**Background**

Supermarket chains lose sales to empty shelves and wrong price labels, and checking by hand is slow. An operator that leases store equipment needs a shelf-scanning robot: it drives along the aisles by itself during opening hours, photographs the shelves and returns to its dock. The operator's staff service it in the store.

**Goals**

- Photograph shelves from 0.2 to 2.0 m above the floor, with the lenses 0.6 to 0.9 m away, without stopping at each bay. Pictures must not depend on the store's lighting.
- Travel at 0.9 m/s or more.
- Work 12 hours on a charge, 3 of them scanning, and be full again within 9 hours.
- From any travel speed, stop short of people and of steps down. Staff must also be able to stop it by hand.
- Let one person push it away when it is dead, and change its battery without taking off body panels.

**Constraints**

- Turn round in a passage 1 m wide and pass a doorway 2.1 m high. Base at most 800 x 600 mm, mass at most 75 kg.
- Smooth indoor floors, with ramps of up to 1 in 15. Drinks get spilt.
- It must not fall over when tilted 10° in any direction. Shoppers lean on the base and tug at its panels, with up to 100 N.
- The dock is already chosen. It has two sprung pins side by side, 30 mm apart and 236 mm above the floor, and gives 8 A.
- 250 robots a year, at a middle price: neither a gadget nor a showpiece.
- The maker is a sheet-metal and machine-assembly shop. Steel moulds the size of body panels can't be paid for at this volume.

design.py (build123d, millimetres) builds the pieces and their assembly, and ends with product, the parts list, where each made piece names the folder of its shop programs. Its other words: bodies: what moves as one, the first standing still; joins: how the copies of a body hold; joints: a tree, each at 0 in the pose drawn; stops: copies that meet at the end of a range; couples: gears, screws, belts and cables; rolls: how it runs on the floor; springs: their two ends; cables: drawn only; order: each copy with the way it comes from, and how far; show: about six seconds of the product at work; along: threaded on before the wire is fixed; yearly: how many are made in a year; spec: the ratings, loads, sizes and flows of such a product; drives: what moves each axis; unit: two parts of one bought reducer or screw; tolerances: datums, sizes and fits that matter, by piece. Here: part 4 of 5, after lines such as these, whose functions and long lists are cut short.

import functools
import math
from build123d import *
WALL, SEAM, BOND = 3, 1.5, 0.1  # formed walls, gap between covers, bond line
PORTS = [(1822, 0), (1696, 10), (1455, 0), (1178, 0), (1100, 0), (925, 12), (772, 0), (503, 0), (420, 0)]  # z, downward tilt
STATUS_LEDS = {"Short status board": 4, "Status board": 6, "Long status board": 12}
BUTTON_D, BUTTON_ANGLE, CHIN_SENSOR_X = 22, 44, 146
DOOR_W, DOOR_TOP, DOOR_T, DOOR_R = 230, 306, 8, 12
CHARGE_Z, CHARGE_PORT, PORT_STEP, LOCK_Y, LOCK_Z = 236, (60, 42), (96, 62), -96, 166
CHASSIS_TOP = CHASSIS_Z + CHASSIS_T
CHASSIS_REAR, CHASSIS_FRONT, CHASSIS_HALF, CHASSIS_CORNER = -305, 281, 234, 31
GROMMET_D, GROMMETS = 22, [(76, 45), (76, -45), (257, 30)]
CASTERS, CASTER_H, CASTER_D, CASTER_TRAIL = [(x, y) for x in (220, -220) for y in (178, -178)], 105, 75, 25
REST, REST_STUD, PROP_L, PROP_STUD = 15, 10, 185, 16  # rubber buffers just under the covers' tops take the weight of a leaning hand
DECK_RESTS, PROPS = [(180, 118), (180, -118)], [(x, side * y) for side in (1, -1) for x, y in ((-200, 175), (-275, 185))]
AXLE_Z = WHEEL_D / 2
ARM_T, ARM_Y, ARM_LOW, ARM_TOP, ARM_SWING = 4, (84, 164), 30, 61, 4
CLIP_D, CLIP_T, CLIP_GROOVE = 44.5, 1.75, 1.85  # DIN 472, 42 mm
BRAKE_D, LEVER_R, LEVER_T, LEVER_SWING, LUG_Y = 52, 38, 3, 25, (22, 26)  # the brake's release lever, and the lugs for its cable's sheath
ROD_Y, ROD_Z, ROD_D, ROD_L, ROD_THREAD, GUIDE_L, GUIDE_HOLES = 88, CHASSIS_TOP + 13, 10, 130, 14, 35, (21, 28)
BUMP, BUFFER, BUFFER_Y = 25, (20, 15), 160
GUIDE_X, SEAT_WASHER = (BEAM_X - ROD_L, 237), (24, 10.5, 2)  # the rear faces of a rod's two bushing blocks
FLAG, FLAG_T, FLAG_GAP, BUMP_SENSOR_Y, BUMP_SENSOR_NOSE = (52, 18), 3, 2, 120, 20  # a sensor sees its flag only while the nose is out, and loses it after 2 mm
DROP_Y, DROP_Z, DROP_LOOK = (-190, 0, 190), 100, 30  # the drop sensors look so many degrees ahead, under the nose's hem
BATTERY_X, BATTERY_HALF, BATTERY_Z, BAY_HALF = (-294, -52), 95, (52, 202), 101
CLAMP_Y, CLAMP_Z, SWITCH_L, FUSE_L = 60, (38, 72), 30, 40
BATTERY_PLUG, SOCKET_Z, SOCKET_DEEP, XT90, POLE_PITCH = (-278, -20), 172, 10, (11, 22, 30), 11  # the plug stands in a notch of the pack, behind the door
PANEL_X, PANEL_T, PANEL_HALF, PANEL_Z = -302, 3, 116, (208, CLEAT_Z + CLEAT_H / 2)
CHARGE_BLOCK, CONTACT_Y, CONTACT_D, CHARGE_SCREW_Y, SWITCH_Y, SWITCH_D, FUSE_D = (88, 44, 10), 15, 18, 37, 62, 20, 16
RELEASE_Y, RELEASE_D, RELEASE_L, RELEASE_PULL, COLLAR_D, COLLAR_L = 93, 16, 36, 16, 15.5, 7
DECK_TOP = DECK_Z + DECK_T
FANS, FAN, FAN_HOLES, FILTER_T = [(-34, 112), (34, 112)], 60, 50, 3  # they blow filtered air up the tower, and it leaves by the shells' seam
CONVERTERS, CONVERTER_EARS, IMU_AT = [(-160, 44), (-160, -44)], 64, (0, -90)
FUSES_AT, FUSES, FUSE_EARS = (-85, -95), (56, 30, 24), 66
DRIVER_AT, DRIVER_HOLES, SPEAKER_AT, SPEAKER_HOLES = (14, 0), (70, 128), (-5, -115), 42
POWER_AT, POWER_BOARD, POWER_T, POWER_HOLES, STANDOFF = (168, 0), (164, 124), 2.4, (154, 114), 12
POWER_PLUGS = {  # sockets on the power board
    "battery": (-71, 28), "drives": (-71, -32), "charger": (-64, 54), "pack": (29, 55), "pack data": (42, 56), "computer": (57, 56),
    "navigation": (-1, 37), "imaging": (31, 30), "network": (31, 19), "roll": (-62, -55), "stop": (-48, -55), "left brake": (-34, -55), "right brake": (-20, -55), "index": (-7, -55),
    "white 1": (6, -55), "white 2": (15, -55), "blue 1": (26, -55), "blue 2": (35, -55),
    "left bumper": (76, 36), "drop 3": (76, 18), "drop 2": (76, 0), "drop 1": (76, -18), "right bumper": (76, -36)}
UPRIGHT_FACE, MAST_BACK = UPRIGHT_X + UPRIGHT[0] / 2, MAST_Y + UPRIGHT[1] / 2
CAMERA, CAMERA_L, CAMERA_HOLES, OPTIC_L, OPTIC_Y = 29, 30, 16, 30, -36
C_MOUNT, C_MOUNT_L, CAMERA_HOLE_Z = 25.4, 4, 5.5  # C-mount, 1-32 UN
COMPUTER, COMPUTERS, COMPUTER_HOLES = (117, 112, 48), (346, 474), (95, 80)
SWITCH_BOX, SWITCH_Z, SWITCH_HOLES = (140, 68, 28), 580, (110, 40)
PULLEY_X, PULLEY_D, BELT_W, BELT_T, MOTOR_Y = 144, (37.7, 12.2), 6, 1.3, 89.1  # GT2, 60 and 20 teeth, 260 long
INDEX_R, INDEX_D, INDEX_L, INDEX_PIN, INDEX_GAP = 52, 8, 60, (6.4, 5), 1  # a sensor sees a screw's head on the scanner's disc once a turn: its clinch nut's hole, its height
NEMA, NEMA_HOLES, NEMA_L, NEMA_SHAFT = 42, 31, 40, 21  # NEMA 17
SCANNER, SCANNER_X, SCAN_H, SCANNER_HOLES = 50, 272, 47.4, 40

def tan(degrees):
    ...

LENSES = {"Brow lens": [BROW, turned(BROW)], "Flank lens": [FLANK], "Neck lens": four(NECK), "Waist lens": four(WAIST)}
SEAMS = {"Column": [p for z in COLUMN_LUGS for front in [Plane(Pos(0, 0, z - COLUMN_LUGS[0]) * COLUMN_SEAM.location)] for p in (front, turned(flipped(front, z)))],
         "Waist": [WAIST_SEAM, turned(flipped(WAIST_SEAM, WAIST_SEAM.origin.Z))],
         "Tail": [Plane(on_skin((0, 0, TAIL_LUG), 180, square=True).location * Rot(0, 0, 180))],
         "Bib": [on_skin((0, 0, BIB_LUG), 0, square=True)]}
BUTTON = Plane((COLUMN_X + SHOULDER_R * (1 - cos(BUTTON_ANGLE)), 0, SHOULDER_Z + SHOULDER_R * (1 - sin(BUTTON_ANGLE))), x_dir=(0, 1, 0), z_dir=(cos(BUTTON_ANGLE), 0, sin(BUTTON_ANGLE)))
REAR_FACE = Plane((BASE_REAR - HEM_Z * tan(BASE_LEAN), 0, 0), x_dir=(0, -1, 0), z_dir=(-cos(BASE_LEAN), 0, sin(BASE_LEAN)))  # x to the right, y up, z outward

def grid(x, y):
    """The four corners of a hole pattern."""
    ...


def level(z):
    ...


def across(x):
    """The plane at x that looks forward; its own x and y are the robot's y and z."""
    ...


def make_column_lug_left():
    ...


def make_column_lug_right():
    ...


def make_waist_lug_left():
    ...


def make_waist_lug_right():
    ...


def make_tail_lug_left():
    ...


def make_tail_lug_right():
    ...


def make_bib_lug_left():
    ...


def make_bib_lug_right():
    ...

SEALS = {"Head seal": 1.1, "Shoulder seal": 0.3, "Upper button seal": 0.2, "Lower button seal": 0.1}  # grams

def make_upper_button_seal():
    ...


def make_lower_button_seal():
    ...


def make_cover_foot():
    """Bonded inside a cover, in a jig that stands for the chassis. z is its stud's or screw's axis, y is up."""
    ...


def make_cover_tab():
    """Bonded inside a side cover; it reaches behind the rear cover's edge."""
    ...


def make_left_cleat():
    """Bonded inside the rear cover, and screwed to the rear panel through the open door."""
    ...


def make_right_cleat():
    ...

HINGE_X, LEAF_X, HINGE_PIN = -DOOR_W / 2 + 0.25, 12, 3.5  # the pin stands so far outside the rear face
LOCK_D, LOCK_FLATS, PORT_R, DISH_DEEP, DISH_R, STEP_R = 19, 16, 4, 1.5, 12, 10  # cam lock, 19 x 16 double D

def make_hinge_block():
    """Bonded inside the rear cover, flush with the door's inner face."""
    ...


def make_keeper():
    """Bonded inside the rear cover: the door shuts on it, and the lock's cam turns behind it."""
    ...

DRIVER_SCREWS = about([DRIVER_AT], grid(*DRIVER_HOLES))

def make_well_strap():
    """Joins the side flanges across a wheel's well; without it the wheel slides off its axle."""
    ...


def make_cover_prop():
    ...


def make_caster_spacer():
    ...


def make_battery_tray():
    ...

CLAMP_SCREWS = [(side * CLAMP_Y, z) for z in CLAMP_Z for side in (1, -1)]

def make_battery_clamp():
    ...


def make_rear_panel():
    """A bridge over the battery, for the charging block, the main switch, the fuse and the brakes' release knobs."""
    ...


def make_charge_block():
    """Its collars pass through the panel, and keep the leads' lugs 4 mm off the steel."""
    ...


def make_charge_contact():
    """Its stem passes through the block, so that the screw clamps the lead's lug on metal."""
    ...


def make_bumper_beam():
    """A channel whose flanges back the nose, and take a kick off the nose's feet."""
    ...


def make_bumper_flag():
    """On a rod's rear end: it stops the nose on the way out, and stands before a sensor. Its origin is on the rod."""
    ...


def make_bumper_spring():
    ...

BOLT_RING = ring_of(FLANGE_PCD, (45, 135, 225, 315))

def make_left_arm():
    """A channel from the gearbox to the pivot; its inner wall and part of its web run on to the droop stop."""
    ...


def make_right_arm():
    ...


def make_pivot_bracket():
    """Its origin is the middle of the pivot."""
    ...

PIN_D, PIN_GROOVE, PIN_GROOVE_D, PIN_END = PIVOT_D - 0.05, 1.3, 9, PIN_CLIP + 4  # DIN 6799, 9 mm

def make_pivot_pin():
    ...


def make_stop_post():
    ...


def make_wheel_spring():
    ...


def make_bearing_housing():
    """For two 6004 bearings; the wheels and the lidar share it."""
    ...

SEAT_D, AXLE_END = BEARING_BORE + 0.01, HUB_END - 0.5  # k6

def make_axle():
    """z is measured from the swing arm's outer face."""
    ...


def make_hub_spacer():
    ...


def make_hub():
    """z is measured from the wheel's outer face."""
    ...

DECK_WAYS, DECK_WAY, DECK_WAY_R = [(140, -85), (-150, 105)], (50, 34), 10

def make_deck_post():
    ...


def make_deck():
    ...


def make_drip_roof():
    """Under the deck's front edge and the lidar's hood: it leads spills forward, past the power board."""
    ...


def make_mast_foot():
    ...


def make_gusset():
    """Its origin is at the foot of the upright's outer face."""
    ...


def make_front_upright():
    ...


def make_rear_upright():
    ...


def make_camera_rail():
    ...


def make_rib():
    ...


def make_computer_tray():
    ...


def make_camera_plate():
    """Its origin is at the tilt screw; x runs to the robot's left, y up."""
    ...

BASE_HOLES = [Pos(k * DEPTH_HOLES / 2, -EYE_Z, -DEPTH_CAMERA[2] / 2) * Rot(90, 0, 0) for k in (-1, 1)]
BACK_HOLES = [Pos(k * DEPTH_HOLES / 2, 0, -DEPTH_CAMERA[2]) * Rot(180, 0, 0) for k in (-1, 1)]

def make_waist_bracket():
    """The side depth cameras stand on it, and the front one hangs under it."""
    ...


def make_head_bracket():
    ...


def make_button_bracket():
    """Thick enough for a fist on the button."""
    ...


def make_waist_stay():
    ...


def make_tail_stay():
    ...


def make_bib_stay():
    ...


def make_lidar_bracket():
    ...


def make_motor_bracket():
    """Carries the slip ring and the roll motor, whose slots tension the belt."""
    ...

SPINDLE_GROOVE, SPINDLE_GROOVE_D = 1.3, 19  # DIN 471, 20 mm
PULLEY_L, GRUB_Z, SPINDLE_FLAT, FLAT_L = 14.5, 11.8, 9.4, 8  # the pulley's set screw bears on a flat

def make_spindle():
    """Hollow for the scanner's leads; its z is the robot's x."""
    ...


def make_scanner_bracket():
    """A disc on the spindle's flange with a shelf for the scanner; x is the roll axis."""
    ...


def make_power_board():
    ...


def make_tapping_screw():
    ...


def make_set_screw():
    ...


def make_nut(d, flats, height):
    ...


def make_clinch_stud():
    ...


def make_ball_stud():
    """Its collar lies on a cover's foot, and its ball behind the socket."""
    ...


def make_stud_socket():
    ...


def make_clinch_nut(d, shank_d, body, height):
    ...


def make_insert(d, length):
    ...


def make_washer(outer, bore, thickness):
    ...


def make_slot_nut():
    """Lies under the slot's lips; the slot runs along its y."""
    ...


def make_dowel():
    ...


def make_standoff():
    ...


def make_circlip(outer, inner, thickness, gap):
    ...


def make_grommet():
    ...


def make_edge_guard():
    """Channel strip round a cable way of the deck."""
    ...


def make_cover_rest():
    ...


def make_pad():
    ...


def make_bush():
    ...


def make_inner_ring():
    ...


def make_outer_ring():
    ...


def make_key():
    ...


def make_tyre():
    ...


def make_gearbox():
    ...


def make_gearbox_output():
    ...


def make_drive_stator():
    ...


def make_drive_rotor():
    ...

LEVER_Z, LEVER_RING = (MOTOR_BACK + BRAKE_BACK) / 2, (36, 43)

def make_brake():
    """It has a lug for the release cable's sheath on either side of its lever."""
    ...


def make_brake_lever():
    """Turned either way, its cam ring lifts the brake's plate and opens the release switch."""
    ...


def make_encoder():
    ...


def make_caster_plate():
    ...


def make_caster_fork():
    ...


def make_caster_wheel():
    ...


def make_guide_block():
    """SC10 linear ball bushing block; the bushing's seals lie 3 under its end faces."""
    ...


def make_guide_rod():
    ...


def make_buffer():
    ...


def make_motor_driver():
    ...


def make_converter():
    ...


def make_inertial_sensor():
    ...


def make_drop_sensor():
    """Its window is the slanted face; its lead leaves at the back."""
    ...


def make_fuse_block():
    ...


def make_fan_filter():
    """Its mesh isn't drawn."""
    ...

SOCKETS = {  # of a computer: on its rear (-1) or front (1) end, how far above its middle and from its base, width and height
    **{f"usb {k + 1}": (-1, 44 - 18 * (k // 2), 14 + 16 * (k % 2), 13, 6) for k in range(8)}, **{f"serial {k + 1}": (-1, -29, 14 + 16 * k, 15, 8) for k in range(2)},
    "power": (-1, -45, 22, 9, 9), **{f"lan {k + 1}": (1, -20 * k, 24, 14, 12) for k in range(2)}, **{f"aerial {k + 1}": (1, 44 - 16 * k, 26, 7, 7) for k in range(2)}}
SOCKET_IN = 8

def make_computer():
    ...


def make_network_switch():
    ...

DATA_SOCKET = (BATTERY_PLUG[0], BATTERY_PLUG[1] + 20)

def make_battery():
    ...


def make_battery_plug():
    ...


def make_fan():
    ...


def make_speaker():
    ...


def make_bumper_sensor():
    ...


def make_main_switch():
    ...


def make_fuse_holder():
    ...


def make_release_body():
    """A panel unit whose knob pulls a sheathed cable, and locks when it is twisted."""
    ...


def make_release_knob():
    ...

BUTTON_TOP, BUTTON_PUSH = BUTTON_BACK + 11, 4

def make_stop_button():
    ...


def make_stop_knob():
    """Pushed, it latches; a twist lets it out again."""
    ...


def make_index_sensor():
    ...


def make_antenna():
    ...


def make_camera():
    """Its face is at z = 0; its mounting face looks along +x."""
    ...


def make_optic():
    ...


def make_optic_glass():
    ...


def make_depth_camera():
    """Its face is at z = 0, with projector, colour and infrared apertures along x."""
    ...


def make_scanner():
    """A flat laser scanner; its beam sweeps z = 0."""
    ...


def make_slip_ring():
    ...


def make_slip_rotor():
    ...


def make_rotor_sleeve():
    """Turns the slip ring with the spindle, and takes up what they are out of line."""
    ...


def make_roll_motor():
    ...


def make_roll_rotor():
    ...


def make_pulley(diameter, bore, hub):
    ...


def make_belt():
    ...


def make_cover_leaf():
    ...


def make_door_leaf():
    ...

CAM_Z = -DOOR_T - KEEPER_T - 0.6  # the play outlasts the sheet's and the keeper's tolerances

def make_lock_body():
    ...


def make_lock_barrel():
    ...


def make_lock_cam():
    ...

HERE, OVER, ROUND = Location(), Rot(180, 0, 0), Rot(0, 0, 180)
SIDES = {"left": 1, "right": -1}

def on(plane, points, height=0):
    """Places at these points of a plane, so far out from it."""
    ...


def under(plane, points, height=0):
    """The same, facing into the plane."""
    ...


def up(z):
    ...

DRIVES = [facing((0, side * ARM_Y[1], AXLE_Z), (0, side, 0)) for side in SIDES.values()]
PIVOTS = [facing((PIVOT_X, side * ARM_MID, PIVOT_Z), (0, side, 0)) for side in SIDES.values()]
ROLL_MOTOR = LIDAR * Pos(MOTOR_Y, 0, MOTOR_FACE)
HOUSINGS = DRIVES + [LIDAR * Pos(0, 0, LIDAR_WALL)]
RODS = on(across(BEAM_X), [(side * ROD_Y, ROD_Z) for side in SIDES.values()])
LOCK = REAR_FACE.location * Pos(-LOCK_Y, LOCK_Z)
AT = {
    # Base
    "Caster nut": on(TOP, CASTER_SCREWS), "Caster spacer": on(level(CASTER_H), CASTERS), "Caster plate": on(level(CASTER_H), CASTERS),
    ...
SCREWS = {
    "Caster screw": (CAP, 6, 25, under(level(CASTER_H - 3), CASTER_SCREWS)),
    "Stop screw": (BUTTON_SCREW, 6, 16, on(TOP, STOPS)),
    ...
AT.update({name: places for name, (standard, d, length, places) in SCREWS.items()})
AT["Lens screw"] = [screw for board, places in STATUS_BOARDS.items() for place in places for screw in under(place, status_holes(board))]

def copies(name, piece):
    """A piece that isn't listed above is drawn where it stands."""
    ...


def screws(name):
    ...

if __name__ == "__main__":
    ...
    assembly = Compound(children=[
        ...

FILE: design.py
        *copies("Upper button seal", make_upper_button_seal()),  # Upper button seal
        *copies("Lower button seal", make_lower_button_seal()),  # Lower button seal
        *copies("Button ring", make_washer(BUTTON_D + 2 - BOND, BUTTON_D + BOND, WALL)),  # Button ring
        *copies("Column lug left", make_column_lug_left()),  # Column lug left
        *copies("Column lug right", make_column_lug_right()),  # Column lug right
        *copies("Waist lug left", make_waist_lug_left()),  # Waist lug left
        *copies("Waist lug right", make_waist_lug_right()),  # Waist lug right
        *copies("Tail lug left", make_tail_lug_left()),  # Tail lug left
        *copies("Tail lug right", make_tail_lug_right()),  # Tail lug right
        *copies("Bib lug left", make_bib_lug_left()),  # Bib lug left
        *copies("Bib lug right", make_bib_lug_right()),  # Bib lug right
        *copies("Cover foot", make_cover_foot()),  # Cover foot
        *copies("Ball stud", make_ball_stud()),  # Ball stud
        *copies("Stud socket", make_stud_socket()),  # Stud socket
        *copies("Cover tab", make_cover_tab()),  # Cover tab
        *copies("Left cleat", make_left_cleat()),  # Left cleat
        *copies("Right cleat", make_right_cleat()),  # Right cleat
        *copies("Hinge block", make_hinge_block()),  # Hinge block
        *copies("Keeper", make_keeper()),  # Keeper
        *copies("Cover leaf", make_cover_leaf()),  # Cover leaf
        *copies("Door leaf", make_door_leaf()),  # Door leaf
        *copies("Lock body", make_lock_body()),  # Lock body
        *copies("Lock barrel", make_lock_barrel()),  # Lock barrel
        *copies("Lock cam", make_lock_cam()),  # Lock cam
        *copies("Left arm", make_left_arm()),  # Left arm
        *copies("Right arm", make_right_arm()),  # Right arm
        *copies("Pivot bracket", make_pivot_bracket()),  # Pivot bracket
        *copies("Pivot pin", make_pivot_pin()),  # Pivot pin
        *copies("Bush", make_bush()),  # Bush
        *copies("Stop post", make_stop_post()),  # Stop post
        *copies("Stop pad", make_pad()),  # Stop pad
        *copies("Wheel spring", make_wheel_spring()),  # Wheel spring
        *copies("Gearbox", make_gearbox()),  # Gearbox
        *copies("Gearbox output", make_gearbox_output()),  # Gearbox output
        *copies("Drive stator", make_drive_stator()),  # Drive stator
        *copies("Drive rotor", make_drive_rotor()),  # Drive rotor
        *copies("Brake", make_brake()),  # Brake
        *copies("Brake lever", make_brake_lever()),  # Brake lever
        *copies("Encoder", make_encoder()),  # Encoder
        *copies("Bearing housing", make_bearing_housing()),  # Bearing housing
        *copies("Outer ring", make_outer_ring()),  # Outer ring
        *copies("Inner ring", make_inner_ring()),  # Inner ring

        *copies("Axle", make_axle()),  # Axle
        *copies("Key", make_key()),  # Key
        *copies("Hub spacer", make_hub_spacer()),  # Hub spacer
        *copies("Hub", make_hub()),  # Hub
        *copies("Tyre", make_tyre()),  # Tyre
        *copies("Well strap", make_well_strap()),  # Well strap
        *copies("Caster spacer", make_caster_spacer()),  # Caster spacer
        *copies("Caster plate", make_caster_plate()),  # Caster plate
        *copies("Caster fork", make_caster_fork()),  # Caster fork
        *copies("Caster wheel", make_caster_wheel()),  # Caster wheel
        *copies("Grommet", make_grommet()),  # Grommet
        *copies("Cover prop", make_cover_prop()),  # Cover prop
        *copies("Cover rest", make_cover_rest()),  # Cover rest
        *copies("Edge guard", make_edge_guard()),  # Edge guard
        *copies("Battery tray", make_battery_tray()),  # Battery tray
        *copies("Battery", make_battery()),  # Battery
        *copies("Battery plug", make_battery_plug()),  # Battery plug
        *copies("Battery clamp", make_battery_clamp()),  # Battery clamp
        *copies("Rear panel", make_rear_panel()),  # Rear panel
        *copies("Charge block", make_charge_block()),  # Charge block
        *copies("Charge contact", make_charge_contact()),  # Charge contact
        *copies("Main switch", make_main_switch()),  # Main switch
        *copies("Fuse holder", make_fuse_holder()),  # Fuse holder
        *copies("Release body", make_release_body()),  # Release body
        *copies("Release knob", make_release_knob()),  # Release knob
        *copies("Power board", make_power_board()),  # Power board
        *copies("Standoff", make_standoff()),  # Standoff
        *copies("Motor driver", make_motor_driver()),  # Motor driver
        *copies("Speaker", make_speaker()),  # Speaker
        *copies("Drop sensor", make_drop_sensor()),  # Drop sensor
        *copies("Bumper sensor", make_bumper_sensor()),  # Bumper sensor
        *copies("Guide block", make_guide_block()),  # Guide block
        *copies("Guide rod", make_guide_rod()),  # Guide rod
        *copies("Bumper spring", make_bumper_spring()),  # Bumper spring
        *copies("Buffer", make_buffer()),  # Buffer
        *copies("Bumper beam", make_bumper_beam()),  # Bumper beam
        *copies("Bumper flag", make_bumper_flag()),  # Bumper flag
        *copies("Deck post", make_deck_post()),  # Deck post
        *copies("Deck", make_deck()),  # Deck
        *copies("Dowel", make_dowel()),  # Dowel
        *copies("Fan", make_fan()),  # Fan
        *copies("Fan filter", make_fan_filter()),  # Fan filter
        *copies("Fuse block", make_fuse_block()),  # Fuse block
        *copies("Drip roof", make_drip_roof()),  # Drip roof
        *copies("Converter", make_converter()),  # Converter
        *copies("Inertial sensor", make_inertial_sensor()),  # Inertial sensor
        *copies("Lidar bracket", make_lidar_bracket()),  # Lidar bracket
        *copies("Spindle", make_spindle()),  # Spindle
        *copies("Scanner bracket", make_scanner_bracket()),  # Scanner bracket
        *copies("Scanner", make_scanner()),  # Scanner
        *copies("Index sensor", make_index_sensor()),  # Index sensor
        *copies("Motor bracket", make_motor_bracket()),  # Motor bracket
        *copies("Roll motor", make_roll_motor()),  # Roll motor
        *copies("Roll rotor", make_roll_rotor()),  # Roll rotor
        *copies("Slip ring", make_slip_ring()),  # Slip ring
        *copies("Slip rotor", make_slip_rotor()),  # Slip rotor
        *copies("Rotor sleeve", make_rotor_sleeve()),  # Rotor sleeve
        *copies("Spindle pulley", make_pulley(PULLEY_D[0], SEAT_D + 0.02, 30)),  # Spindle pulley
        *copies("Motor pulley", make_pulley(PULLEY_D[1], 5.02, 16)),  # Motor pulley
        *copies("Belt", make_belt()),  # Belt
        *copies("Mast foot", make_mast_foot()),  # Mast foot
        *copies("Front upright", make_front_upright()),  # Front upright
        *copies("Rear upright", make_rear_upright()),  # Rear upright
        *copies("Gusset", make_gusset()),  # Gusset
        *copies("Rib", make_rib()),  # Rib
        *copies("Computer tray", make_computer_tray()),  # Computer tray
        *copies("Computer", make_computer()),  # Computer
        *copies("Network switch", make_network_switch()),  # Network switch
        *copies("Camera rail", make_camera_rail()),  # Camera rail
        *copies("Camera plate", make_camera_plate()),  # Camera plate
        *copies("Camera", make_camera()),  # Camera
        *copies("Optic", make_optic()),  # Optic
        *copies("Optic glass", make_optic_glass()),  # Optic glass
        *copies("Waist bracket", make_waist_bracket()),  # Waist bracket
        *copies("Head bracket", make_head_bracket()),  # Head bracket
        *copies("Depth camera", make_depth_camera()),  # Depth camera
        *copies("Button bracket", make_button_bracket()),  # Button bracket
        *copies("Stop button", make_stop_button()),  # Stop button
        *copies("Stop knob", make_stop_knob()),  # Stop knob
        *copies("Waist stay", make_waist_stay()),  # Waist stay
        *copies("Tail stay", make_tail_stay()),  # Tail stay
        *copies("Bib stay", make_bib_stay()),  # Bib stay
        *copies("Antenna", make_antenna()),  # Antenna
        *copies("Pivot clip", make_circlip(18.5, PIN_GROOVE_D, 1.1, 7.6)),  # Pivot clip
        *copies("Housing circlip", make_circlip(CLIP_D, 37, CLIP_T, 6)),  # Housing circlip
        *copies("Spindle circlip", make_circlip(25, SPINDLE_GROOVE_D, 1.2, 3)),  # Spindle circlip
        *copies("Axle washer", make_washer(24, 8.4, 2)),  # Axle washer
        *copies("Contact washer", make_washer(12, 4.3, 1)),  # Contact washer
        *copies("Cam washer", make_washer(12, 4.3, 1)),  # Cam washer
        *copies("Seat washer", make_washer(*SEAT_WASHER)),  # Seat washer
        *copies("Caster nut", make_clinch_nut(6, 8.7, 11, 4)),  # Caster nut
        *copies("Clamp nut", make_clinch_nut(5, 6.4, 8.7, 2)),  # Clamp nut
        *copies("Tray nut", make_clinch_nut(5, 6.4, 8.7, 2)),  # Tray nut
        *copies("Strap nut", make_clinch_nut(5, 6.4, 8.7, 2)),  # Strap nut
        *copies("Cleat nut", make_clinch_nut(5, 6.4, 8.7, 2)),  # Cleat nut
        *copies("Prop stud", make_clinch_stud()),  # Prop stud
        *copies("Index pin nut", make_clinch_nut(5, 6.4, 8.7, 2)),  # Index pin nut
        *copies("Mast nut", make_clinch_nut(8, 10.7, 12.7, 5.5)),  # Mast nut
        *copies("Index nut", make_nut(INDEX_D, 13, 3)),  # Index nut
        *copies("Antenna nut", make_nut(6, 10, 3)),  # Antenna nut
        *copies("Switch nut", make_nut(SWITCH_D, 24, 3)),  # Switch nut
        *copies("Fuse nut", make_nut(FUSE_D, 19, 3)),  # Fuse nut
        *copies("Release nut", make_nut(RELEASE_D, 19, 3)),  # Release nut
        *copies("Button nut", make_nut(BUTTON_D, 27, 3)),  # Button nut
        *copies("Lock nut", make_nut(LOCK_D, 22, 3)),  # Lock nut
        *copies("Rail nut", make_slot_nut()),  # Rail nut
        *copies("Camera nut", make_slot_nut()),  # Camera nut
        *copies("Foot insert", make_insert(5, 8)),  # Foot insert
        *copies("Block insert", make_insert(4, 6)),  # Block insert
        *copies("Hinge insert", make_insert(3, 4)),  # Hinge insert
        *copies("Hood insert", make_insert(3, 4)),  # Hood insert
        *copies("Set screw", make_set_screw()),  # Set screw
        *copies("Lens screw", make_tapping_screw()),  # Lens screw
        *screws("Caster screw"),  # Caster screw
        *screws("Stop screw"),  # Stop screw
        *screws("Strap screw"),  # Strap screw
        *screws("Pivot screw"),  # Pivot screw
        *screws("Housing screw"),  # Housing screw
        *screws("Axle screw"),  # Axle screw
        *screws("Tray screw"),  # Tray screw
        *screws("Panel screw"),  # Panel screw
        *screws("Clamp screw"),  # Clamp screw
        *screws("Block screw"),  # Block screw
        *screws("Contact screw"),  # Contact screw
        *screws("Driver screw"),  # Driver screw
        *screws("Speaker screw"),  # Speaker screw
        *screws("Board screw"),  # Board screw
        *screws("Drop sensor screw"),  # Drop sensor screw
        *screws("Guide screw"),  # Guide screw
        *screws("Rod screw"),  # Rod screw
        *screws("Post screw"),  # Post screw
        *screws("Deck screw"),  # Deck screw
        *screws("Fan screw"),  # Fan screw
        *screws("Converter screw"),  # Converter screw
        *screws("Roof screw"),  # Roof screw
        *screws("Inertial sensor screw"),  # Inertial sensor screw
        *screws("Lidar foot screw"),  # Lidar foot screw
        *screws("Lidar housing screw"),  # Lidar housing screw
        *screws("Spindle screw"),  # Spindle screw
        *screws("Scanner screw"),  # Scanner screw
        *screws("Hood screw"),  # Hood screw
        *screws("Index pin"),  # Index pin
        *screws("Roll motor screw"),  # Roll motor screw
        *screws("Slip ring screw"),  # Slip ring screw
        *screws("Motor foot screw"),  # Motor foot screw
        *screws("Mast bolt"),  # Mast bolt
        *screws("Toe screw"),  # Toe screw
        *screws("Gusset screw"),  # Gusset screw
        *screws("Rib screw"),  # Rib screw
        *screws("Rail screw"),  # Rail screw
        *screws("Computer screw"),  # Computer screw
        *screws("Tilt screw"),  # Tilt screw
        *screws("Camera screw"),  # Camera screw
        *screws("Waist camera screw"),  # Waist camera screw
        *screws("Head camera screw"),  # Head camera screw
        *screws("Waist bracket screw"),  # Waist bracket screw
        *screws("Head bracket screw"),  # Head bracket screw
        *screws("Button bracket screw"),  # Button bracket screw
        *screws("Column screw"),  # Column screw
        *screws("Stay screw"),  # Stay screw
        *screws("Seam screw"),  # Seam screw
        *screws("Foot screw"),  # Foot screw
        *screws("Cleat screw"),  # Cleat screw
        *screws("Hinge screw"),  # Hinge screw
        *screws("Cam screw"),  # Cam screw
    ])

PITCH = {3: 0.5, 4: 0.7, 5: 0.8, 6: 1, 8: 1.25}
X, Y, Z = Vector(1, 0, 0), Vector(0, 1, 0), Vector(0, 0, 1)


def xyz(*point):
    return [round(v, 3) for v in Vector(*point)]


def every(*names):
    return [f"{name}-{k + 1}" for name in names for k in range(len(AT.get(name, [HERE])))]


def share(k, parts, *names):
    """The k-th of so many equal shares of each kind's copies."""
    return [copy for name in names for n in [len(AT[name]) // parts] for copy in every(name)[k * n:(k + 1) * n]]


def place_of(copy):
    name, number = copy.rsplit("-", 1)
    return AT.get(name, [HERE])[int(number) - 1]


def axis_of(copy):
    return Plane(place_of(copy)).z_dir


def of_side(side, *names):
    """Those of these copies that lie wholly on the left (1) or right (-1)."""
    return [copy for copy in every(*names) if place_of(copy).position.Y * side > 1]


def tapped(d, depth, places, male=False, pitch=None):
    """Threads that run from each place against its z."""
    return [{"male": male, "d": d, "pitch": pitch or PITCH[d], "from": xyz(place.position), "to": xyz((place * Pos(0, 0, -depth)).position)} for place in places]


def bought(name, grams, finish="black plastic", threads=(), **more):
    return {"bought": name, "grams": grams, "finish": finish, **({"threads": list(threads)} if threads else {}), **more}


def panel_nut(name, grams, d, pitch):
    return bought(name, grams, "zinc steel", tapped(d, 3, up(3), pitch=pitch))


GREY, BLACK, FRAME_PAINT = "#646b73 plastic", "#1b1c1e plastic", "black paint"
MADE = {  # (material, finish): pieces
    ("ABS", GREY): ["Left shell", "Right shell"],
    ("ABS", "#26282b plastic"): ["Left cover", "Right cover", "Rear cover", "Nose", "Door"],
    ("ABS", BLACK): ["Hood", "Lens ring", "Oval ring", "Waist bezel", "Cover foot"],
    ("PA12", BLACK): ["Head bezel", "Charge block"],
    ("PA12", "grey plastic"): [f"{seam} lug {side}" for seam in SEAMS for side in SIDES] + ["Hinge block", "Keeper", "Cover tab", "Left cleat", "Right cleat"],
    ("PC", "#2f6bff plastic"): list(LENSES),  # translucent, with a diffusing filler
    ("acrylic", "#08090a plastic"): ["Camera strip"],
    ("PC", "white plastic"): ["Diffuser"],
    ("PET", "white plastic"): ["Marker"],
    ("FR4", "green"): ["Power board"],
    ("FR4", "white"): [*STATUS_LEDS, "Light board"],
    ("mild steel S235", FRAME_PAINT): ["Chassis", "Deck", "Battery tray", "Battery clamp", "Rear panel", "Bumper beam"],
    ("mild steel S235", "zinc steel"): ["Left arm", "Right arm", "Pivot bracket", "Gusset", "Lidar bracket", "Motor bracket", "Scanner bracket", "Button bracket",
                                       "Well strap", "Bumper flag", "Waist stay", "Tail stay", "Bib stay"],
    ("free-cutting steel 11SMnPb30", "zinc steel"): ["Deck post", "Stop post", "Hub spacer"],
    ("steel C45", "blackened steel"): ["Axle", "Pivot pin", "Spindle"],
    ("spring steel", "blackened steel"): ["Wheel spring", "Bumper spring"],
    ("brass C360", "nickel"): ["Charge contact"],
    ("aluminium 6061-T6", "aluminium"): ["Bearing housing", "Hub", "Caster spacer", "Mast foot", "Cover prop"],
    ("aluminium 6063-T6", "aluminium"): ["Front upright", "Rear upright", "Camera rail", "Light rail"],
    ("aluminium 5052-H32", "aluminium"): ["Rib", "Computer tray", "Camera plate", "Waist bracket", "Head bracket", "Drip roof"]}
GEARMOTOR = "brushless motor 24 V 100 W 3000 rpm with 20:1 planetary gearbox, 0.5 N m brake with hand release and switch, and encoder"
RELEASE, STOP = "pull cable with twist-lock T-handle, 16 mm stroke", "stop button 22 mm, push to latch, twist to release, two direct-opening NC contacts 24 V 3 A"
CASTER, HINGE, CAM_LOCK = "swivel plate castor 75 mm, double ball race", "cranked butt hinge 40 mm, stainless", "cam lock 19 mm, quarter turn with detents"
ROLL_DRIVE, SLIP = "closed-loop stepper motor NEMA 17, 24 V 1.5 A 0.4 N m, with driver", "capsule slip ring 22 mm, 2 A and Ethernet"
BOUGHT = {
    **{name: {"bought": f"{standard} M{d}x{length}"} for name, (standard, d, length, places) in SCREWS.items()},
    **{name: {"bought": part} for part, names in {
        "BEARING 6004": ["Outer ring", "Inner ring"], "DIN6799 9": ["Pivot clip"], "CLINCH M6": ["Caster nut"], "CLINCH M5": ["Clamp nut", "Tray nut", "Strap nut", "Cleat nut", "Index pin nut"],
        "STUD M6x16": ["Prop stud"],
        "ISO4035 M6": ["Antenna nut"], "INSERT M5x8": ["Foot insert"], "INSERT M4x6": ["Block insert"], "INSERT M3x4": ["Hinge insert", "Hood insert"],
        "ISO4026 M3x4": ["Set screw"], "TAPPING 2.2x6.5": ["Lens screw"], "ISO2338 6x16": ["Dowel"], "FOOT 20x5": ["Stop pad"]}.items() for name in names},
    "Gearbox": bought(GEARMOTOR, 650, "steel", tapped(5, 10, on(level(-ARM_T), BOLT_RING))), "Gearbox output": bought(GEARMOTOR, 300, "steel"),
    "Drive stator": bought(GEARMOTOR, 700, "black paint"), "Drive rotor": bought(GEARMOTOR, 200, "steel"), "Brake": bought(GEARMOTOR, 340, "zinc steel"), "Brake lever": bought(GEARMOTOR, 15, "zinc steel"), "Encoder": bought(GEARMOTOR, 40),
    "Tyre": bought("bond-on polyurethane tyre 150 x 40 x 130, non-marking", 210, "dark grey rubber", material="rubber"),
    "Key": bought("parallel key DIN 6885 A 6 x 6 x 12", 3, "steel"), "Bush": bought("flanged plain bush 12 x 14 x 7", 1, "grey plastic", material="acetal (POM)"),
    "Housing circlip": bought("circlip DIN 472 42 x 1.75", 5, "blackened steel", material="spring steel", flexible=True),
    "Spindle circlip": bought("circlip DIN 471 20 x 1.2", 2, "blackened steel", material="spring steel"),
    "Axle washer": bought("washer ISO 7093 M8", 6, "zinc steel"), "Seat washer": bought("washer 10.5 x 24 x 2", 6, "zinc steel"),
    **{name: bought("washer ISO 7093 M4", 1, "zinc steel") for name in ("Cam washer", "Contact washer")},
    "Caster plate": bought(CASTER, 200, "zinc steel"), "Caster fork": bought(CASTER, 230, "zinc steel"), "Caster wheel": bought(CASTER, 120, "dark grey plastic"),
    "Grommet": bought("rubber grommet 22 x 16", 2, "black rubber", material="rubber"), "Plug": bought("blanking plug 12 mm", 0.4, material="LDPE"),
    "Edge guard": bought("rubber edge channel for 6 mm plate", 6, "black rubber", material="rubber"),
    "Cover rest": bought("rubber buffer 15 x 15 with M4 stud", 6, "black rubber", tapped(4, REST_STUD, [HERE], True), material="rubber"),
    "Battery plug": bought("XT90 anti-spark plug, 40 A", 8, "yellow plastic"), "Rotor sleeve": bought("silicone tube 7.5 x 13", 0.6, "white rubber", material="silicone"),
    "Battery": bought("LiFePO4 battery pack 25.6 V 50 Ah with handle, protection board, thermistor and RS-485 gauge", 11000, "dark blue plastic", tapped(5, 10, under(across(BATTERY_X[0]), CLAMP_SCREWS[2:]))),
    "Main switch": bought("main switch 32 V 30 A", 40, threads=tapped(SWITCH_D, 12, [HERE], True, 1)), "Switch nut": panel_nut("panel nut M20 x 1", 4, SWITCH_D, 1),
    "Fuse holder": bought("panel fuse holder with fuse 32 V 25 A", 20, threads=tapped(FUSE_D, 12, [HERE], True, 1)), "Fuse nut": panel_nut("panel nut M16 x 1", 3, FUSE_D, 1),
    "Stop button": bought(STOP, 50, "stainless steel", tapped(BUTTON_D, 14, [HERE], True, 1)), "Stop knob": bought(STOP, 10, "stainless steel"), "Button nut": panel_nut("panel nut M22 x 1", 5, BUTTON_D, 1),
    "Release body": bought(RELEASE, 30, "zinc steel", tapped(RELEASE_D, 12, [HERE], True, 1)), "Release knob": bought(RELEASE, 15, "red plastic"), "Release nut": panel_nut("panel nut M16 x 1", 3, RELEASE_D, 1),
    "Ball stud": bought("ball stud 8 mm, M5", 6, "zinc steel", tapped(5, 7, [HERE], True)), "Stud socket": bought("rubber socket for 8 mm ball studs", 1, "black rubber", material="rubber"),
    **{name: bought(f"self-adhesive foam 1.5 mm, cut to shape as {name.lower()}", grams, "black rubber", material="foam") for name, grams in SEALS.items()},
    "Button ring": bought("self-adhesive foam strip 3 x 1, 72 long", 0.1, "black rubber", material="foam"),
    "Rail tape": bought("acrylic foam tape 19 x 1.1", 3, "grey rubber", material="foam"), "Cover glass": bought("coated window 43 x 2", 7, "clear", material="glass"),
    "Fuse block": bought("blade fuse block 32 V, two feeds, fuses 5 A, 5 A, 1 A and 1 A", 50), "Fan filter": bought("dust filter for 60 mm fans, in a frame of flexible magnet", 8),
    "Index sensor": bought("inductive proximity sensor M8 x 60, 24 V, 2 mm range", 18, "nickel", tapped(INDEX_D, INDEX_L, [HERE], True, 1)), "Index nut": panel_nut("sensor nut M8 x 1", 2, INDEX_D, 1),
    "Standoff": bought("hexagon spacer M3 x 12, male and female", 2, "brass", tapped(3, 5, [HERE], True) + tapped(3, 7, up(STANDOFF))),
    "Motor driver": bought("dual brushless motor controller 24 V 2 x 15 A", 450, "black paint"), "Converter": bought("DC-DC converter 24 V to 12 V 100 W", 160, "aluminium"),
    "Speaker": bought("loudspeaker 50 mm 3 W with USB amplifier 5 V", 70), "Fan": bought("fan 60 x 25 with finger guards, 12 V 1.5 W", 60), "Inertial sensor": bought("inertial sensor, USB 5 V 0.3 W", 20),
    "Drop sensor": bought("infrared drop sensor 5 V 0.3 W", 10), "Bumper sensor": bought("inductive proximity sensor 24 V, NO, 4 mm range", 25),
    "Guide block": bought("linear ball bushing block SC10UU", 92, "aluminium", tapped(5, 12, under(HERE, grid(*GUIDE_HOLES)))),
    "Guide rod": bought("hardened and ground shaft 10 g6 x 130, 60 HRC, ends tapped M6", 75, "steel", tapped(6, ROD_THREAD, [HERE, Pos(0, 0, -ROD_L) * OVER])),
    "Buffer": bought("rubber buffer 20 x 15 with M5 stud", 9, "black rubber", tapped(5, 8, [HERE], True), material="rubber"),
    "Mast nut": bought("self-clinching nut M8", 3, "zinc steel", tapped(8, 6.4, up(5.5))),
    **{name: bought("slot nut M5 for 6 mm slots", 2, "zinc steel", tapped(5, 3.6, [HERE])) for name in ("Rail nut", "Camera nut")},
    "Scanner": bought("laser scanner 270 degrees 10 m, 12 V 4 W, Ethernet", 130, threads=tapped(3, 6, under(level(-SCAN_H), [(0, k * SCANNER_HOLES / 2) for k in (-1, 1)]))),
    "Roll motor": bought(ROLL_DRIVE, 260, "black paint", tapped(3, 5, on(HERE, grid(NEMA_HOLES, NEMA_HOLES)))), "Roll rotor": bought(ROLL_DRIVE, 60, "steel"),
    "Slip ring": bought(SLIP, 20), "Slip rotor": bought(SLIP, 5), "Belt": bought("toothed belt GT2 260 x 6", 2, "black rubber", material="rubber"),
    "Spindle pulley": bought("GT2 pulley, 60 teeth, 20 bore", 25, "aluminium", tapped(3, 5, on(across(15), [(0, GRUB_Z)]))),
    "Motor pulley": bought("GT2 pulley, 20 teeth, 5 bore", 6, "aluminium", tapped(3, 5.5, on(across(8), [(0, GRUB_Z)]))),
    "Computer": bought("passively cooled computer 12 V 25 W, 8 USB, 2 LAN, 2 serial, Wi-Fi", 1100, "dark grey paint", tapped(3, 6, under(HERE, grid(*COMPUTER_HOLES)))),
    "Network switch": bought("16-port PoE network switch 24 V 5 W", 420, "dark grey paint", tapped(3, 6, under(HERE, grid(*SWITCH_HOLES)))),
    "Camera": bought("C-mount camera 29 mm, 12 megapixel, PoE 2.5 W", 65, "black paint",
                     tapped(3, 5, on(across(CAMERA / 2), [(k * CAMERA_HOLES / 2, -CAMERA_HOLE_Z) for k in (-1, 1)])) + tapped(C_MOUNT, C_MOUNT_L + 0.5, [HERE], pitch=0.794)),
    "Optic": bought("C-mount lens 8 mm", 60, "#101418 paint", tapped(C_MOUNT, C_MOUNT_L, [HERE], True, 0.794)), "Optic glass": bought("C-mount lens 8 mm", 10, "clear", material="glass"),
    "Depth camera": bought("depth camera, USB 5 V 2 W", 75, "black paint", tapped(3, 6, BASE_HOLES + BACK_HOLES)),
    "Antenna": bought("Wi-Fi stud antenna with lead", 12, threads=tapped(6, 8, [HERE], True)),
    "Cover leaf": bought(HINGE, 18, "stainless steel"), "Door leaf": bought(HINGE, 13, "stainless steel"),
    "Lock body": bought(CAM_LOCK, 18, "chrome", tapped(LOCK_D, 13, [HERE], True, 1)), "Lock barrel": bought(CAM_LOCK, 15, "chrome", tapped(4, 7.9, [Pos(0, 0, CAM_Z - 1.9) * OVER])),
    "Lock cam": bought("lock cam 38 x 16 x 2", 8, "zinc steel"), "Lock nut": panel_nut("lock nut M19 x 1", 4, LOCK_D, 1)}

# ---- What moves ----
BEARINGS = [[[f"{ring} ring-{2 * k + n}" for ring in ("Outer", "Inner")] for n in (1, 2)] for k in range(len(HOUSINGS))]
BODIES, JOINTS, JOINS = {"frame": ["Chassis-1"]}, [], []


def joint(name, base, members, at, axis, kind="hinge", **more):
    BODIES[name] = members
    JOINTS.append({"name": name, "type": kind, "on": base, "moves": name, "at": xyz(at), "axis": xyz(axis), **more})


def join(how, first, second):
    """Each copy of the first list to its share of the second."""
    JOINS.extend([copy, second[k * len(second) // len(first)], how] for k, copy in enumerate(first))


for k, side in enumerate(SIDES):
    joint(f"{side} arm", "frame", [f"{side.title()} arm-1", f"Bearing housing-{k + 1}", f"Housing circlip-{k + 1}", *[outer for outer, inner in BEARINGS[k]],
                                   *share(k, 2, "Bush", "Gearbox", "Drive stator", "Brake", "Encoder", "Housing screw")], PIVOTS[k].position, Y, range=[-ARM_SWING, ARM_SWING])
    joint(f"{side} wheel", f"{side} arm", [*share(k, 2, "Hub", "Tyre", "Axle", "Key", "Hub spacer", "Axle washer", "Axle screw", "Gearbox output"),
                                           *[inner for outer, inner in BEARINGS[k]]], DRIVES[k].position, Y)
    joint(f"{side} rotor", f"{side} arm", share(k, 2, "Drive rotor"), DRIVES[k].position, Y)
    joint(f"{side} brake", f"{side} arm", share(k, 2, "Brake lever"), DRIVES[k].position, Y, range=[0, LEVER_SWING])
    joint(f"{side} release", "frame", share(k, 2, "Release knob"), AT["Release knob"][k].position, -X, "slide", range=[0, RELEASE_PULL], after={"lock": 90, "door": 100}, holds_by=share(k, 2, "Release knob", "Release body"))
for k in range(1, len(CASTERS) + 1):
    joint(f"caster {k}", "frame", [f"Caster fork-{k}"], place_of(f"Caster fork-{k}").position, Z)
    joint(f"caster wheel {k}", f"caster {k}", [f"Caster wheel-{k}"], place_of(f"Caster wheel-{k}").position, Y)
joint("lidar roll", "frame", [*every("Spindle", "Spindle circlip", "Scanner bracket", "Scanner", "Hood", "Hood insert", "Hood screw", "Spindle screw", "Scanner screw", "Spindle pulley", "Slip rotor", "Rotor sleeve", "Index pin", "Index pin nut"),
                              "Set screw-1", *[inner for outer, inner in BEARINGS[2]]], HOUSINGS[2].position, X)
joint("roll rotor", "frame", ["Roll rotor-1", "Motor pulley-1", "Set screw-2"], ROLL_MOTOR.position, X)
joint("bumper", "frame", every("Nose", "Bumper beam", "Guide rod", "Rod screw", "Bumper flag", "Foot screw") + share(3, 4, "Cover foot", "Foot insert"), RODS[0].position, X, "slide", range=[-BUMP, 0])
joint("stop", "frame", every("Stop knob"), BUTTON.origin, BUTTON.z_dir, "slide", range=[-BUTTON_PUSH, 0], holds_by=every("Stop knob", "Stop button"))
joint("door", "frame", every("Door", "Door leaf", "Lock body", "Lock nut") + share(1, 2, "Hinge insert", "Hinge screw"),
      REAR_FACE.from_local_coords((HINGE_X, LOCK_Z, HINGE_PIN)), REAR_FACE.y_dir * -1, range=[0, 184], after={"lock": 90}, holds_by="hand")  # unlocked, it swings free
joint("lock", "door", every("Lock barrel", "Lock cam", "Cam washer", "Cam screw"), LOCK.position, REAR_FACE.z_dir, range=[0, 90], holds_by=["Lock barrel-1", "Lock body-1"])

# ---- What is pressed and bonded ----
ON_SKIN = [*LENSES, "Waist bezel"]
for k, (side, way) in enumerate(SIDES.items()):
    join("glue", of_side(way, *ON_SKIN) + every(*[f"{seam} lug {side}" for seam in SEAMS]), [f"{side.title()} shell-1"])
    join("press", share(k, 2, "Bush"), [f"{side.title()} arm-1"])
join("glue", every("Head bezel", "Camera strip", "Rail tape", *SEALS) + ["Waist bezel-1"], ["Right shell-1"])  # bezels over the seam are fast on this side only, so that the left shell comes off
join("press", every("Plug"), ["Right shell-1"])
join("glue", every("Lens ring", "Oval ring"), ["Camera strip-1"])
join("glue", every("Light board"), every("Light rail"))
join("glue", every("Rail tape"), every("Light rail"))
join("glue", every("Cover glass"), every("Lens ring", "Oval ring"))
join("glue", every("Cover tab"), every("Left cover", "Right cover"))
join("glue", every("Cover foot"), every("Left cover", "Right cover", "Rear cover", "Nose"))
join("glue", every("Marker", "Hinge block", "Keeper", "Left cleat", "Right cleat"), ["Rear cover-1"])
join("glue", every("Tyre"), every("Hub"))
join("glue", every("Stop pad"), every("Stop post"))
join("glue", every("Button ring"), every("Stop button"))
for first, second in (("Caster nut", "Chassis"), ("Grommet", "Chassis"), ("Tray nut", "Chassis"), ("Clamp nut", "Battery tray"), ("Mast nut", "Deck"), ("Dowel", "Deck"), ("Outer ring", "Bearing housing"),
                      ("Strap nut", "Chassis"), ("Prop stud", "Chassis"), ("Stud socket", "Chassis"), ("Cleat nut", "Rear panel"), ("Index pin nut", "Scanner bracket"),
                      ("Edge guard", "Deck"), ("Battery plug", "Battery"), ("Rotor sleeve", "Spindle"), ("Slip rotor", "Rotor sleeve"),
                      ("Foot insert", "Cover foot"), ("Block insert", "Charge block"), ("Hood insert", "Hood")):
    join("press", every(first), every(second))
join("press", every("Inner ring"), every("Axle", "Spindle"))
join("press", share(0, 2, "Hinge insert"), every("Hinge block"))
join("press", share(1, 2, "Hinge insert"), ["Door-1"])
join("snap", every("Pivot clip"), every("Pivot pin"))
join("snap", every("Housing circlip"), every("Bearing housing"))
join("snap", every("Spindle circlip"), every("Spindle"))
join("snap", every("Diffuser"), every("Light rail"))
join("snap", every("Ball stud"), every("Stud socket"))
join("magnet", every("Fan filter"), ["Deck-1"])


# ---- Order of assembly ----
def first(*members):
    return [{"put": list(members)}]


def put(members, way, travel=300, then=None):
    """These copies come from that side; with then, they come round a corner."""
    members = every(members) if isinstance(members, str) else members
    if then:
        return [{"put": members, "path": [xyz(way * travel), *map(xyz, then)]}]
    return [{"put": members, "from": xyz(way), "travel": travel}]


def drive_in(members, travel=300, sign=1, then=None):
    """Copies that come along their own axes, those of one direction together."""
    ways = {}
    for copy in every(members) if isinstance(members, str) else members:
        ways.setdefault(tuple(xyz(axis_of(copy) * sign)), []).append(copy)
    return [step for way, alike in ways.items() for step in put(alike, Vector(way), travel, then)]


def group(name, *steps):
    return [{"group": name, "steps": sum(steps, [])}]


def bearings_in(k):
    way = Plane(HOUSINGS[k]).z_dir * -1
    return first(f"Bearing housing-{k + 1}") + put(BEARINGS[k][0], way, 60) + put(BEARINGS[k][1], way, 60) + put([f"Housing circlip-{k + 1}"], way, 60)


def drive_steps(k, side):
    out, mine = Y * SIDES[side], functools.partial(share, k, 2)
    return (group(f"{side} axle", bearings_in(k), put(mine("Axle"), -out, 80))
            + group(f"{side} wheel", first(*mine("Hub")), put(mine("Tyre"), out, 50))
            + group(f"{side} drive", first(f"{side.title()} arm-1"), drive_in(mine("Bush"), 30),
                    put(mine("Gearbox", "Gearbox output", "Drive stator", "Drive rotor", "Brake", "Brake lever", "Encoder"), -out, 100), put([f"@{side} axle"], out, 60), drive_in(mine("Housing screw"), 80),
                    put(mine("Hub spacer"), out, 40), put(mine("Key"), X, 200), put([f"@{side} wheel"], out, 60), put(mine("Axle washer"), out, 20), drive_in(mine("Axle screw"), 30),
                    put(mine("Pivot bracket"), Z, 100), put(mine("Pivot pin"), out, 160), put(mine("Pivot clip"), -X, 12, [-Z * 100])))


def shell_steps(side):
    way, lugs = SIDES[side], every(*[f"{seam} lug {side}" for seam in SEAMS])
    free = [Y * -way * 300]
    return (first(f"{side.title()} shell-1") + put(lugs, Y * -way) + drive_in(of_side(way, *ON_SKIN), 60)
            + drive_in(of_side(way, *STATUS_LEDS), 10, -1, free) + drive_in(of_side(way, "Lens screw"), 10, 1, free))


def feet_in(k, way):
    """The feet of the left, right, rear or front cover; all but the last carry ball studs."""
    return [step for name in ["Cover foot", "Foot insert"] for step in put(share(k, 4, name), way, 400)] + (put(share(k, 3, "Ball stud"), way, 400) if k < 3 else [])


OUT = REAR_FACE.z_dir
ORDER = [
    *drive_steps(0, "left"), *drive_steps(1, "right"),
    *group("battery tray", first("Battery tray-1"), put("Clamp nut", X, 20, [Y * 0.01 - Z * 100])),
    *group("charge block", first("Charge block-1"), drive_in("Block insert", 20), put("Charge contact", -X, 30)),
    *group("rear panel", first("Rear panel-1"), put("Cleat nut", X, 20), put(["@charge block"], -X, 40), drive_in("Block screw", 50), put("Contact washer", X, 50), drive_in("Contact screw", 50),
           put(every("Release body", "Release knob"), -X, 60), put("Release nut", X, 60), put(every("Main switch", "Fuse holder"), -X, 60), put(every("Switch nut", "Fuse nut"), X, 60)),
    *group("deck", first("Deck-1"), put("Mast nut", -Z, 20), put(every("Dowel", "Edge guard"), Z, 20), put(every("Fan", "Converter", "Inertial sensor", "Fuse block") + every("Cover rest")[:len(DECK_RESTS)], Z, 40),
           drive_in(every("Fan screw", "Converter screw", "Inertial sensor screw"), 60), put(every("Drip roof", "Fan filter"), -Z, 60), drive_in("Roof screw", 60)),
    *group("hood", first("Hood-1"), drive_in("Hood insert", 20)),
    *group("scanner", first("Scanner bracket-1"), put("Index pin nut", X, 100), drive_in("Index pin", 20)),
    *group("spindle", bearings_in(2), put("Spindle", X, 100), put("Spindle circlip", -X, 60)),  # the ram bears on the bare spindle's flange
    *group("lidar", first("Lidar bracket-1"), put("Index sensor", X, 80), drive_in("Index nut", 60), put(["@spindle"], X, 100), drive_in("Lidar housing screw", 60),
           put(["@scanner"], X, 100), drive_in("Spindle screw", 100), put("Scanner", X, 100), drive_in("Scanner screw", 40), put(["@hood"], X, 120),
           *[drive_in([screw], 12, 1, [Y * math.copysign(100, place_of(screw).position.Y)]) for screw in every("Hood screw")],
           put("Spindle pulley", -X, 40), drive_in(["Set screw-1"], 80), put("Rotor sleeve", -X, 20)),
    *group("roll motor", first(*every("Roll motor", "Roll rotor")), put("Motor pulley", X, 30), drive_in(["Set screw-2"], 40)),
    *group("roll drive", first("Motor bracket-1"), put(every("Slip ring", "Slip rotor"), -X, 60), drive_in("Slip ring screw", 60)),
    *[step for k in range(len(PORTS)) for step in group(f"camera {k + 1}", first(f"Camera-{k + 1}"), drive_in([f"Optic-{k + 1}", f"Optic glass-{k + 1}"], 20), put([f"Camera plate-{k + 1}"], X, 20), drive_in(share(k, len(PORTS), "Camera screw"), 20))],
    *group("camera rail", first("Camera rail-1"), put(every("Rail nut", "Camera nut"), Z, 1550), *[put([f"@camera {k + 1}"], -X, 60) for k in range(len(PORTS))], drive_in("Tilt screw", 60)),
    *group("computers", first("Computer tray-1"), put(every("Computer", "Network switch"), Y, 40), drive_in("Computer screw", 20)),
    *group("waist cameras", first("Waist bracket-1"), put(["Depth camera-1"], -Z, 40), put(["Depth camera-2", "Depth camera-3"], Z, 60), drive_in("Waist camera screw", 60)),
    *group("stop button", first("Button bracket-1"), drive_in(every("Stop button", "Stop knob"), 120), drive_in("Button nut", 60), drive_in("Button ring", 60)),
    *group("mast", first("Mast foot-1"), put("Gusset", Z, 30), drive_in("Toe screw", 150), put(every("Front upright", "Rear upright"), Y, 100), drive_in("Gusset screw", 60),
           put("Rib", Y, 100), put(["@computers"], Y, 100), drive_in("Rib screw", 100), put(["@camera rail"], -Y, 120), drive_in("Rail screw", 100), put("Antenna", Z, 100), drive_in("Antenna nut", 12, 1, [Y * 60]),
           put(["@waist cameras"], X, 100), drive_in("Waist bracket screw", 100), put(["@stop button"], X, 100), drive_in("Button bracket screw", 100),
           put(["Waist stay-1", "Bib stay-1"], X, 100), put(["Waist stay-2", "Tail stay-1"], -X, 100), drive_in("Stay screw", 200),
           put(["Head bracket-1"], X, 100), put(["Head bracket-2"], -X, 100), drive_in("Head bracket screw", 100), drive_in(["Depth camera-4", "Depth camera-5"], 150), drive_in("Head camera screw", 12, 1, [Y * 120])),
    *group("left shell", shell_steps("left")),
    *group("right shell", shell_steps("right"), put("Camera strip", -Y, 200), put(every("Lens ring", "Oval ring"), -Y, 200), put("Cover glass", Y, 100),
           put("Rail tape", -Y, 200), put("Light rail", -Y, 200), put("Light board", -Y, 200), put("Diffuser", -Y, 200), drive_in("Plug", 200), put(every(*SEALS), Y)),
    *group("left cover", first("Left cover-1"), feet_in(0, -Y), put(["Cover tab-1"], -Y)), *group("right cover", first("Right cover-1"), feet_in(1, Y), put(["Cover tab-2"], Y)),
    *group("nose", first("Nose-1"), feet_in(3, -X)),
    *group("door", first("Door-1"), drive_in(share(1, 2, "Hinge insert"), 20)),
    *group("rear cover", first("Rear cover-1"), feet_in(2, X), put(every("Hinge block", "Keeper", "Left cleat", "Right cleat"), X, 150), drive_in(share(0, 2, "Hinge insert"), 150), put("Marker", Z, 20),
           put(every("Cover leaf", "Door leaf"), -Y, 30, [OUT * 40]), put(["@door"], -Y, SEAM - 0.1, [OUT * 40]), drive_in("Hinge screw", 150),
           put(every("Lock body", "Lock barrel"), OUT, 40), put("Lock nut", -OUT, 150), put("Lock cam", -OUT, 150), put("Cam washer", -OUT, 150), drive_in("Cam screw", 150)),
    *first("Chassis-1"), *put("Caster nut", Z, 20), *put(every("Tray nut", "Prop stud"), -Z, 60), *drive_in("Strap nut", 20), *put("Grommet", Z, 20), *drive_in("Stud socket", 20, -1),
    *put("Guide block", Z, 40), *put("Deck post", Z, 40), *drive_in(every("Guide screw", "Post screw"), 60),
    *put("Stop post", -Z, 60), *drive_in("Stop screw", 40), *put("Stop pad", -Z, 30), *put("Wheel spring", -Z, 100),
    *put(["@left drive"], -Z, 150), *put(["@right drive"], -Z, 150), *drive_in("Pivot screw", 60), *drive_in("Well strap", 40), *drive_in("Strap screw", 40),
    *put("Caster spacer", -Z, 150), *put(every("Caster plate", "Caster fork", "Caster wheel"), -Z, 150), *drive_in("Caster screw", 150),
    *put(["@battery tray"], Z, 150), *put(["@rear panel"], Z, 60), *drive_in(every("Tray screw", "Panel screw"), 160),
    *put(every("Motor driver", "Speaker", "Bumper sensor", "Standoff"), Z, 160), *put("Power board", Z, 160), *drive_in(every("Driver screw", "Speaker screw", "Board screw"), 160),
    *put(every("Drop sensor", "Buffer"), X, 40), *drive_in("Drop sensor screw", 40), *put("Guide rod", X, 150), *put("Seat washer", X, 60), *put("Bumper spring", X, 60), *put("Bumper beam", X, 40),
    *put("Bumper flag", Z, 160), *put(share(1, 2, "Rod screw"), -X, 30, [Z * 160]), *put(share(0, 2, "Rod screw"), X, 40), *put(["@nose"], X, 120), *drive_in("Foot screw", 60, 1, [Z * 160]),
    *put(["@deck"], Z, 60), *drive_in("Deck screw", 60),
    *put(["@lidar"], Z, 60), *drive_in("Lidar foot screw", 160), *put(["@roll drive"], -X, 24, [Z * 160]), *drive_in("Motor foot screw", 160), *put(["@roll motor"], -X, 30, [Z * 160]),
    {"put": ["Belt-1"], "in_place": "wound"},  # endless: hung on the spindle's pulley before the roll drive goes on, then lifted onto the motor's
    *drive_in("Roll motor screw", 200),  # with the motor pulled against the belt
    *put(["@mast"], Z, 26, [-X * 26, Z * 200]), *drive_in("Mast bolt", 30, 1, None),
    *put(["@left shell"], Y), *put(["@right shell"], -Y), *drive_in(every("Column screw", "Seam screw"), 300), *drive_in(every("Head bezel") + ["Waist bezel-1"], 300),
    *put("Cover prop", Z, 30), *put(every("Cover rest")[len(DECK_RESTS):], Z, 12),
    *put("Battery", -X, 300), *put("Battery plug", Z, SOCKET_DEEP + 1, [-X * 100]), *put("Battery clamp", -X, 60), *drive_in("Clamp screw", 60),
    *put(["@left cover"], Y), *put(["@right cover"], -Y), *put(["@rear cover"], -X, 150),
    {**put("Cleat screw", -X, 150)[0], "aside": {copy: [-DOOR_W / 2, DOOR_W, 0] for copy in BODIES["door"] + BODIES["lock"]}}]  # through the doorway, with the door swung open


# ---- Cables ----
# Their plugs and lugs, the ties that hold them to ribs and posts, and the in-line connectors at each shell aren't drawn
CABLES = []

def lead(d, *corners, colour="black", body="frame", start=None, end=None):
    """A cable by the corners of its way, which are rounded to four diameters."""
    points = [Vector(corner) for corner in corners]
    ways = [(b - a).normalized() for a, b in zip(points, points[1:])]
    through = [(points[0], ways[0])]
    for corner, before, after in zip(points[1:], ways, ways[1:]):
        reach = 4 * d * tan(before.get_angle(after) / 2)
        through += [(corner - before * reach, before), (corner + after * reach, after)]
    through.append((points[-1], ways[-1]))
    bodies = [start or body] + [body] * (len(through) - 2) + [end or body]
    CABLES.append({"d": d, "finish": f"{colour} rubber", "through": [[holder, xyz(point), xyz(way)] for holder, (point, way) in zip(bodies, through)]})


def twin(*corners):
    """A red and a black core side by side, AWG 26."""
    for way, colour in ((0.5, "red"), (-0.5, "black")):
        lead(1, *[Vector(corner) + Vector(way, way, way) for corner in corners], colour=colour)


def socket(name, rise, dx=0, dy=0):
    """Up from a socket of the power board to this height."""
    x, y = POWER_AT[0] + POWER_PLUGS[name][0] + dx, POWER_AT[1] + POWER_PLUGS[name][1] + dy
    return [(x, y, CHASSIS_TOP + STANDOFF + POWER_T + 3), (x, y, rise)]


def port(computer, name, reach):
    """Into a socket of the image (0) or navigation (1) computer, from so far off the mast's middle."""
    end, rise, out, width, height = SOCKETS[name]
    return [(end * x, MAST_BACK + 2 + out, COMPUTERS[computer] + rise) for x in (reach, COMPUTER[0] / 2 - SOCKET_IN)]


def fuse(k, row, rise):
    """Up from the fuse block: row -1 has the two feeds, row 1 the four fused ways."""
    return [(FUSES_AT[0] - 21 + 14 * k, FUSES_AT[1] + 8 * row, z) for z in (DECK_TOP + FUSES[2], rise)]


def jack(column, row):
    """Into a socket of the network switch."""
    x, z = 16 * column - 56, SWITCH_Z + 9 - 18 * row
    return [(x, 72 + 7 * row, z), (x, MAST_BACK + SWITCH_BOX[2] - 10, z)]


def riser(way, dx, dy, low, high):
    """Up through an opening in the deck."""
    x, y = DECK_WAYS[way]
    return [(x + dx, y + dy, low), (x + dx, y + dy, high)]


def behind(copy, reach=11):
    """Out of the plug on the back of an LED board: two of its contacts take the cores that come, two those that go on."""
    return [(place_of(copy) * Pos(0, 0, -depth)).position for depth in (1, reach)]


FUSE_END, SWITCH_END, LOFT = PANEL_X + FUSE_L, PANEL_X + SWITCH_L, BATTERY_Z[1] + 12  # cables run at LOFT between battery and deck
PLUS, MINUS = (Vector(*BATTERY_PLUG) + Y * way * POLE_PITCH / 2 for way in (-1, 1))
POLE_Z = SOCKET_Z - SOCKET_DEEP
lead(4.5, PLUS + Z * POLE_Z, PLUS + Z * LOFT, (-216, PLUS.Y, LOFT), (-216, -SWITCH_Y, CHARGE_Z), (FUSE_END, -SWITCH_Y, CHARGE_Z), colour="red")
lead(4.5, (-280, FUSE_D / 2 - SWITCH_Y, CHARGE_Z), (-280, SWITCH_Y - SWITCH_D / 2, CHARGE_Z), colour="red")
lead(4.5, (SWITCH_END, SWITCH_Y, CHARGE_Z), (-238, SWITCH_Y, CHARGE_Z), (-205, SWITCH_Y, 222), *socket("battery", 222, dy=3.6)[::-1], colour="red")
lead(4.5, *socket("battery", 222, dy=-3.6), MINUS + Z * 222, MINUS + Z * POLE_Z)
lead(3.5, *socket("pack", 209), (-280, SWITCH_Y, 209), (-280, SWITCH_Y, CHARGE_Z - SWITCH_D / 2), colour="red")
lead(3, *socket("pack data", LOFT), (*DATA_SOCKET, LOFT), (*DATA_SOCKET, SOCKET_Z - 6), colour="grey")
lead(2.5, *socket("drives", 162, 9, -12), (*DRIVER_SCREWS[1], 162), (*DRIVER_SCREWS[1], CHASSIS_TOP + 6), colour="green")
for way, colour in ((1, "red"), (-1, "black")):
    lead(3.5, (PANEL_X + COLLAR_L + 5, way * CONTACT_Y, CHARGE_Z), (-240, way * CONTACT_Y, CHARGE_Z), (-205, way * CONTACT_Y, 228), *socket("charger", 228, way * 2.5)[::-1], colour=colour)
    lead(4.5, *socket("drives", 185, dy=way * 3.6), (30, -32 + way * 3.6, 185), (30, -32 + way * 3.6, 155), colour=colour)
for (side, way), (x, y) in zip(SIDES.items(), GROMMETS):
    arm, face, lever_y = f"{side} arm", DRIVER_AT[0] + 35, way * (ARM_Y[1] + LEVER_Z)
    lead(6, (face, y + way * 4, 147), (x, y + way * 4, 147), (x, y + way * 4, 56), (24, way * 74, AXLE_Z - 15), colour="orange", end=arm)
    lead(3.5, (face, y - way * 3, 140), (x - 3.5, y - way * 3, 140), (x - 3.5, y - way * 3, 52), (17, way * 15, AXLE_Z - 12), colour="grey", end=arm)
    lead(3, *socket(f"{side} brake", 172), (x + 3.5, y - way * 3, 172), (x + 3.5, y - way * 3, 44), (20, way * 28, AXLE_Z - 16), end=arm)
    lead(2.5, *socket(f"{side} bumper", 168), *[(GUIDE_X[0] + FLAG_GAP + 7, way * BUMP_SENSOR_Y, z) for z in (168, CHASSIS_TOP + 20)])
    lead(4, (PANEL_X + RELEASE_L - 6, way * RELEASE_Y, CHARGE_Z), (-238, way * RELEASE_Y, CHARGE_Z), (-205, way * (RELEASE_Y - 8), 227), (-LEVER_R, lever_y, 227), (-LEVER_R, lever_y, AXLE_Z + 4),
         start=f"{side} release", end=f"{side} brake")  # Bowden cable; its sheath ends on the brake's upper lug
for k, y in enumerate(DROP_Y):
    x, pass_y = GROMMETS[2][0] + 1, GROMMETS[2][1] + 4 * (k - 1)
    lead(2.5, *socket(f"drop {k + 1}", 166), (x, pass_y, 166), (x, pass_y, DROP_Z), (CHASSIS_FRONT - 16, y, DROP_Z), (CHASSIS_FRONT, y, DROP_Z))
for k, ((x, y), name) in enumerate(zip(CONVERTERS, ("navigation", "imaging"))):
    lead(4, *socket(name, LOFT), *riser(1, -12 - 6 * k, -6, LOFT, 296), (x - 14, y, 296), (x - 14, y, DECK_TOP + 24), colour="red")
    lead(4, (x + 14, y, DECK_TOP + 24), (x + 14, y, 288 + 4 * k), *fuse(1 - k, -1, 288 + 4 * k)[::-1], colour="red")
FEED_Z = COMPUTERS[0] + SOCKETS["power"][1]
lead(4, *fuse(0, 1, FEED_Z), (-106, 70, FEED_Z), *port(0, "power", 72))  # round the rear gusset's edge
lead(4, *fuse(1, 1, 300), (-114, -60, 330), *port(1, "power", 114))
lead(2, *fuse(2, 1, 280), (-124, -60, 280), (-124, 70, 280), (-90, 100, 260), (FANS[0][0] - FAN / 2, 100, 260), colour="red")
lead(2, *fuse(2, 1, 284), (-120, -58, 284), (-120, 64, 284), (-100, 76, 266), (FANS[1][0], 72, 266), (FANS[1][0], FANS[1][1] - FAN / 2, 266), colour="red")
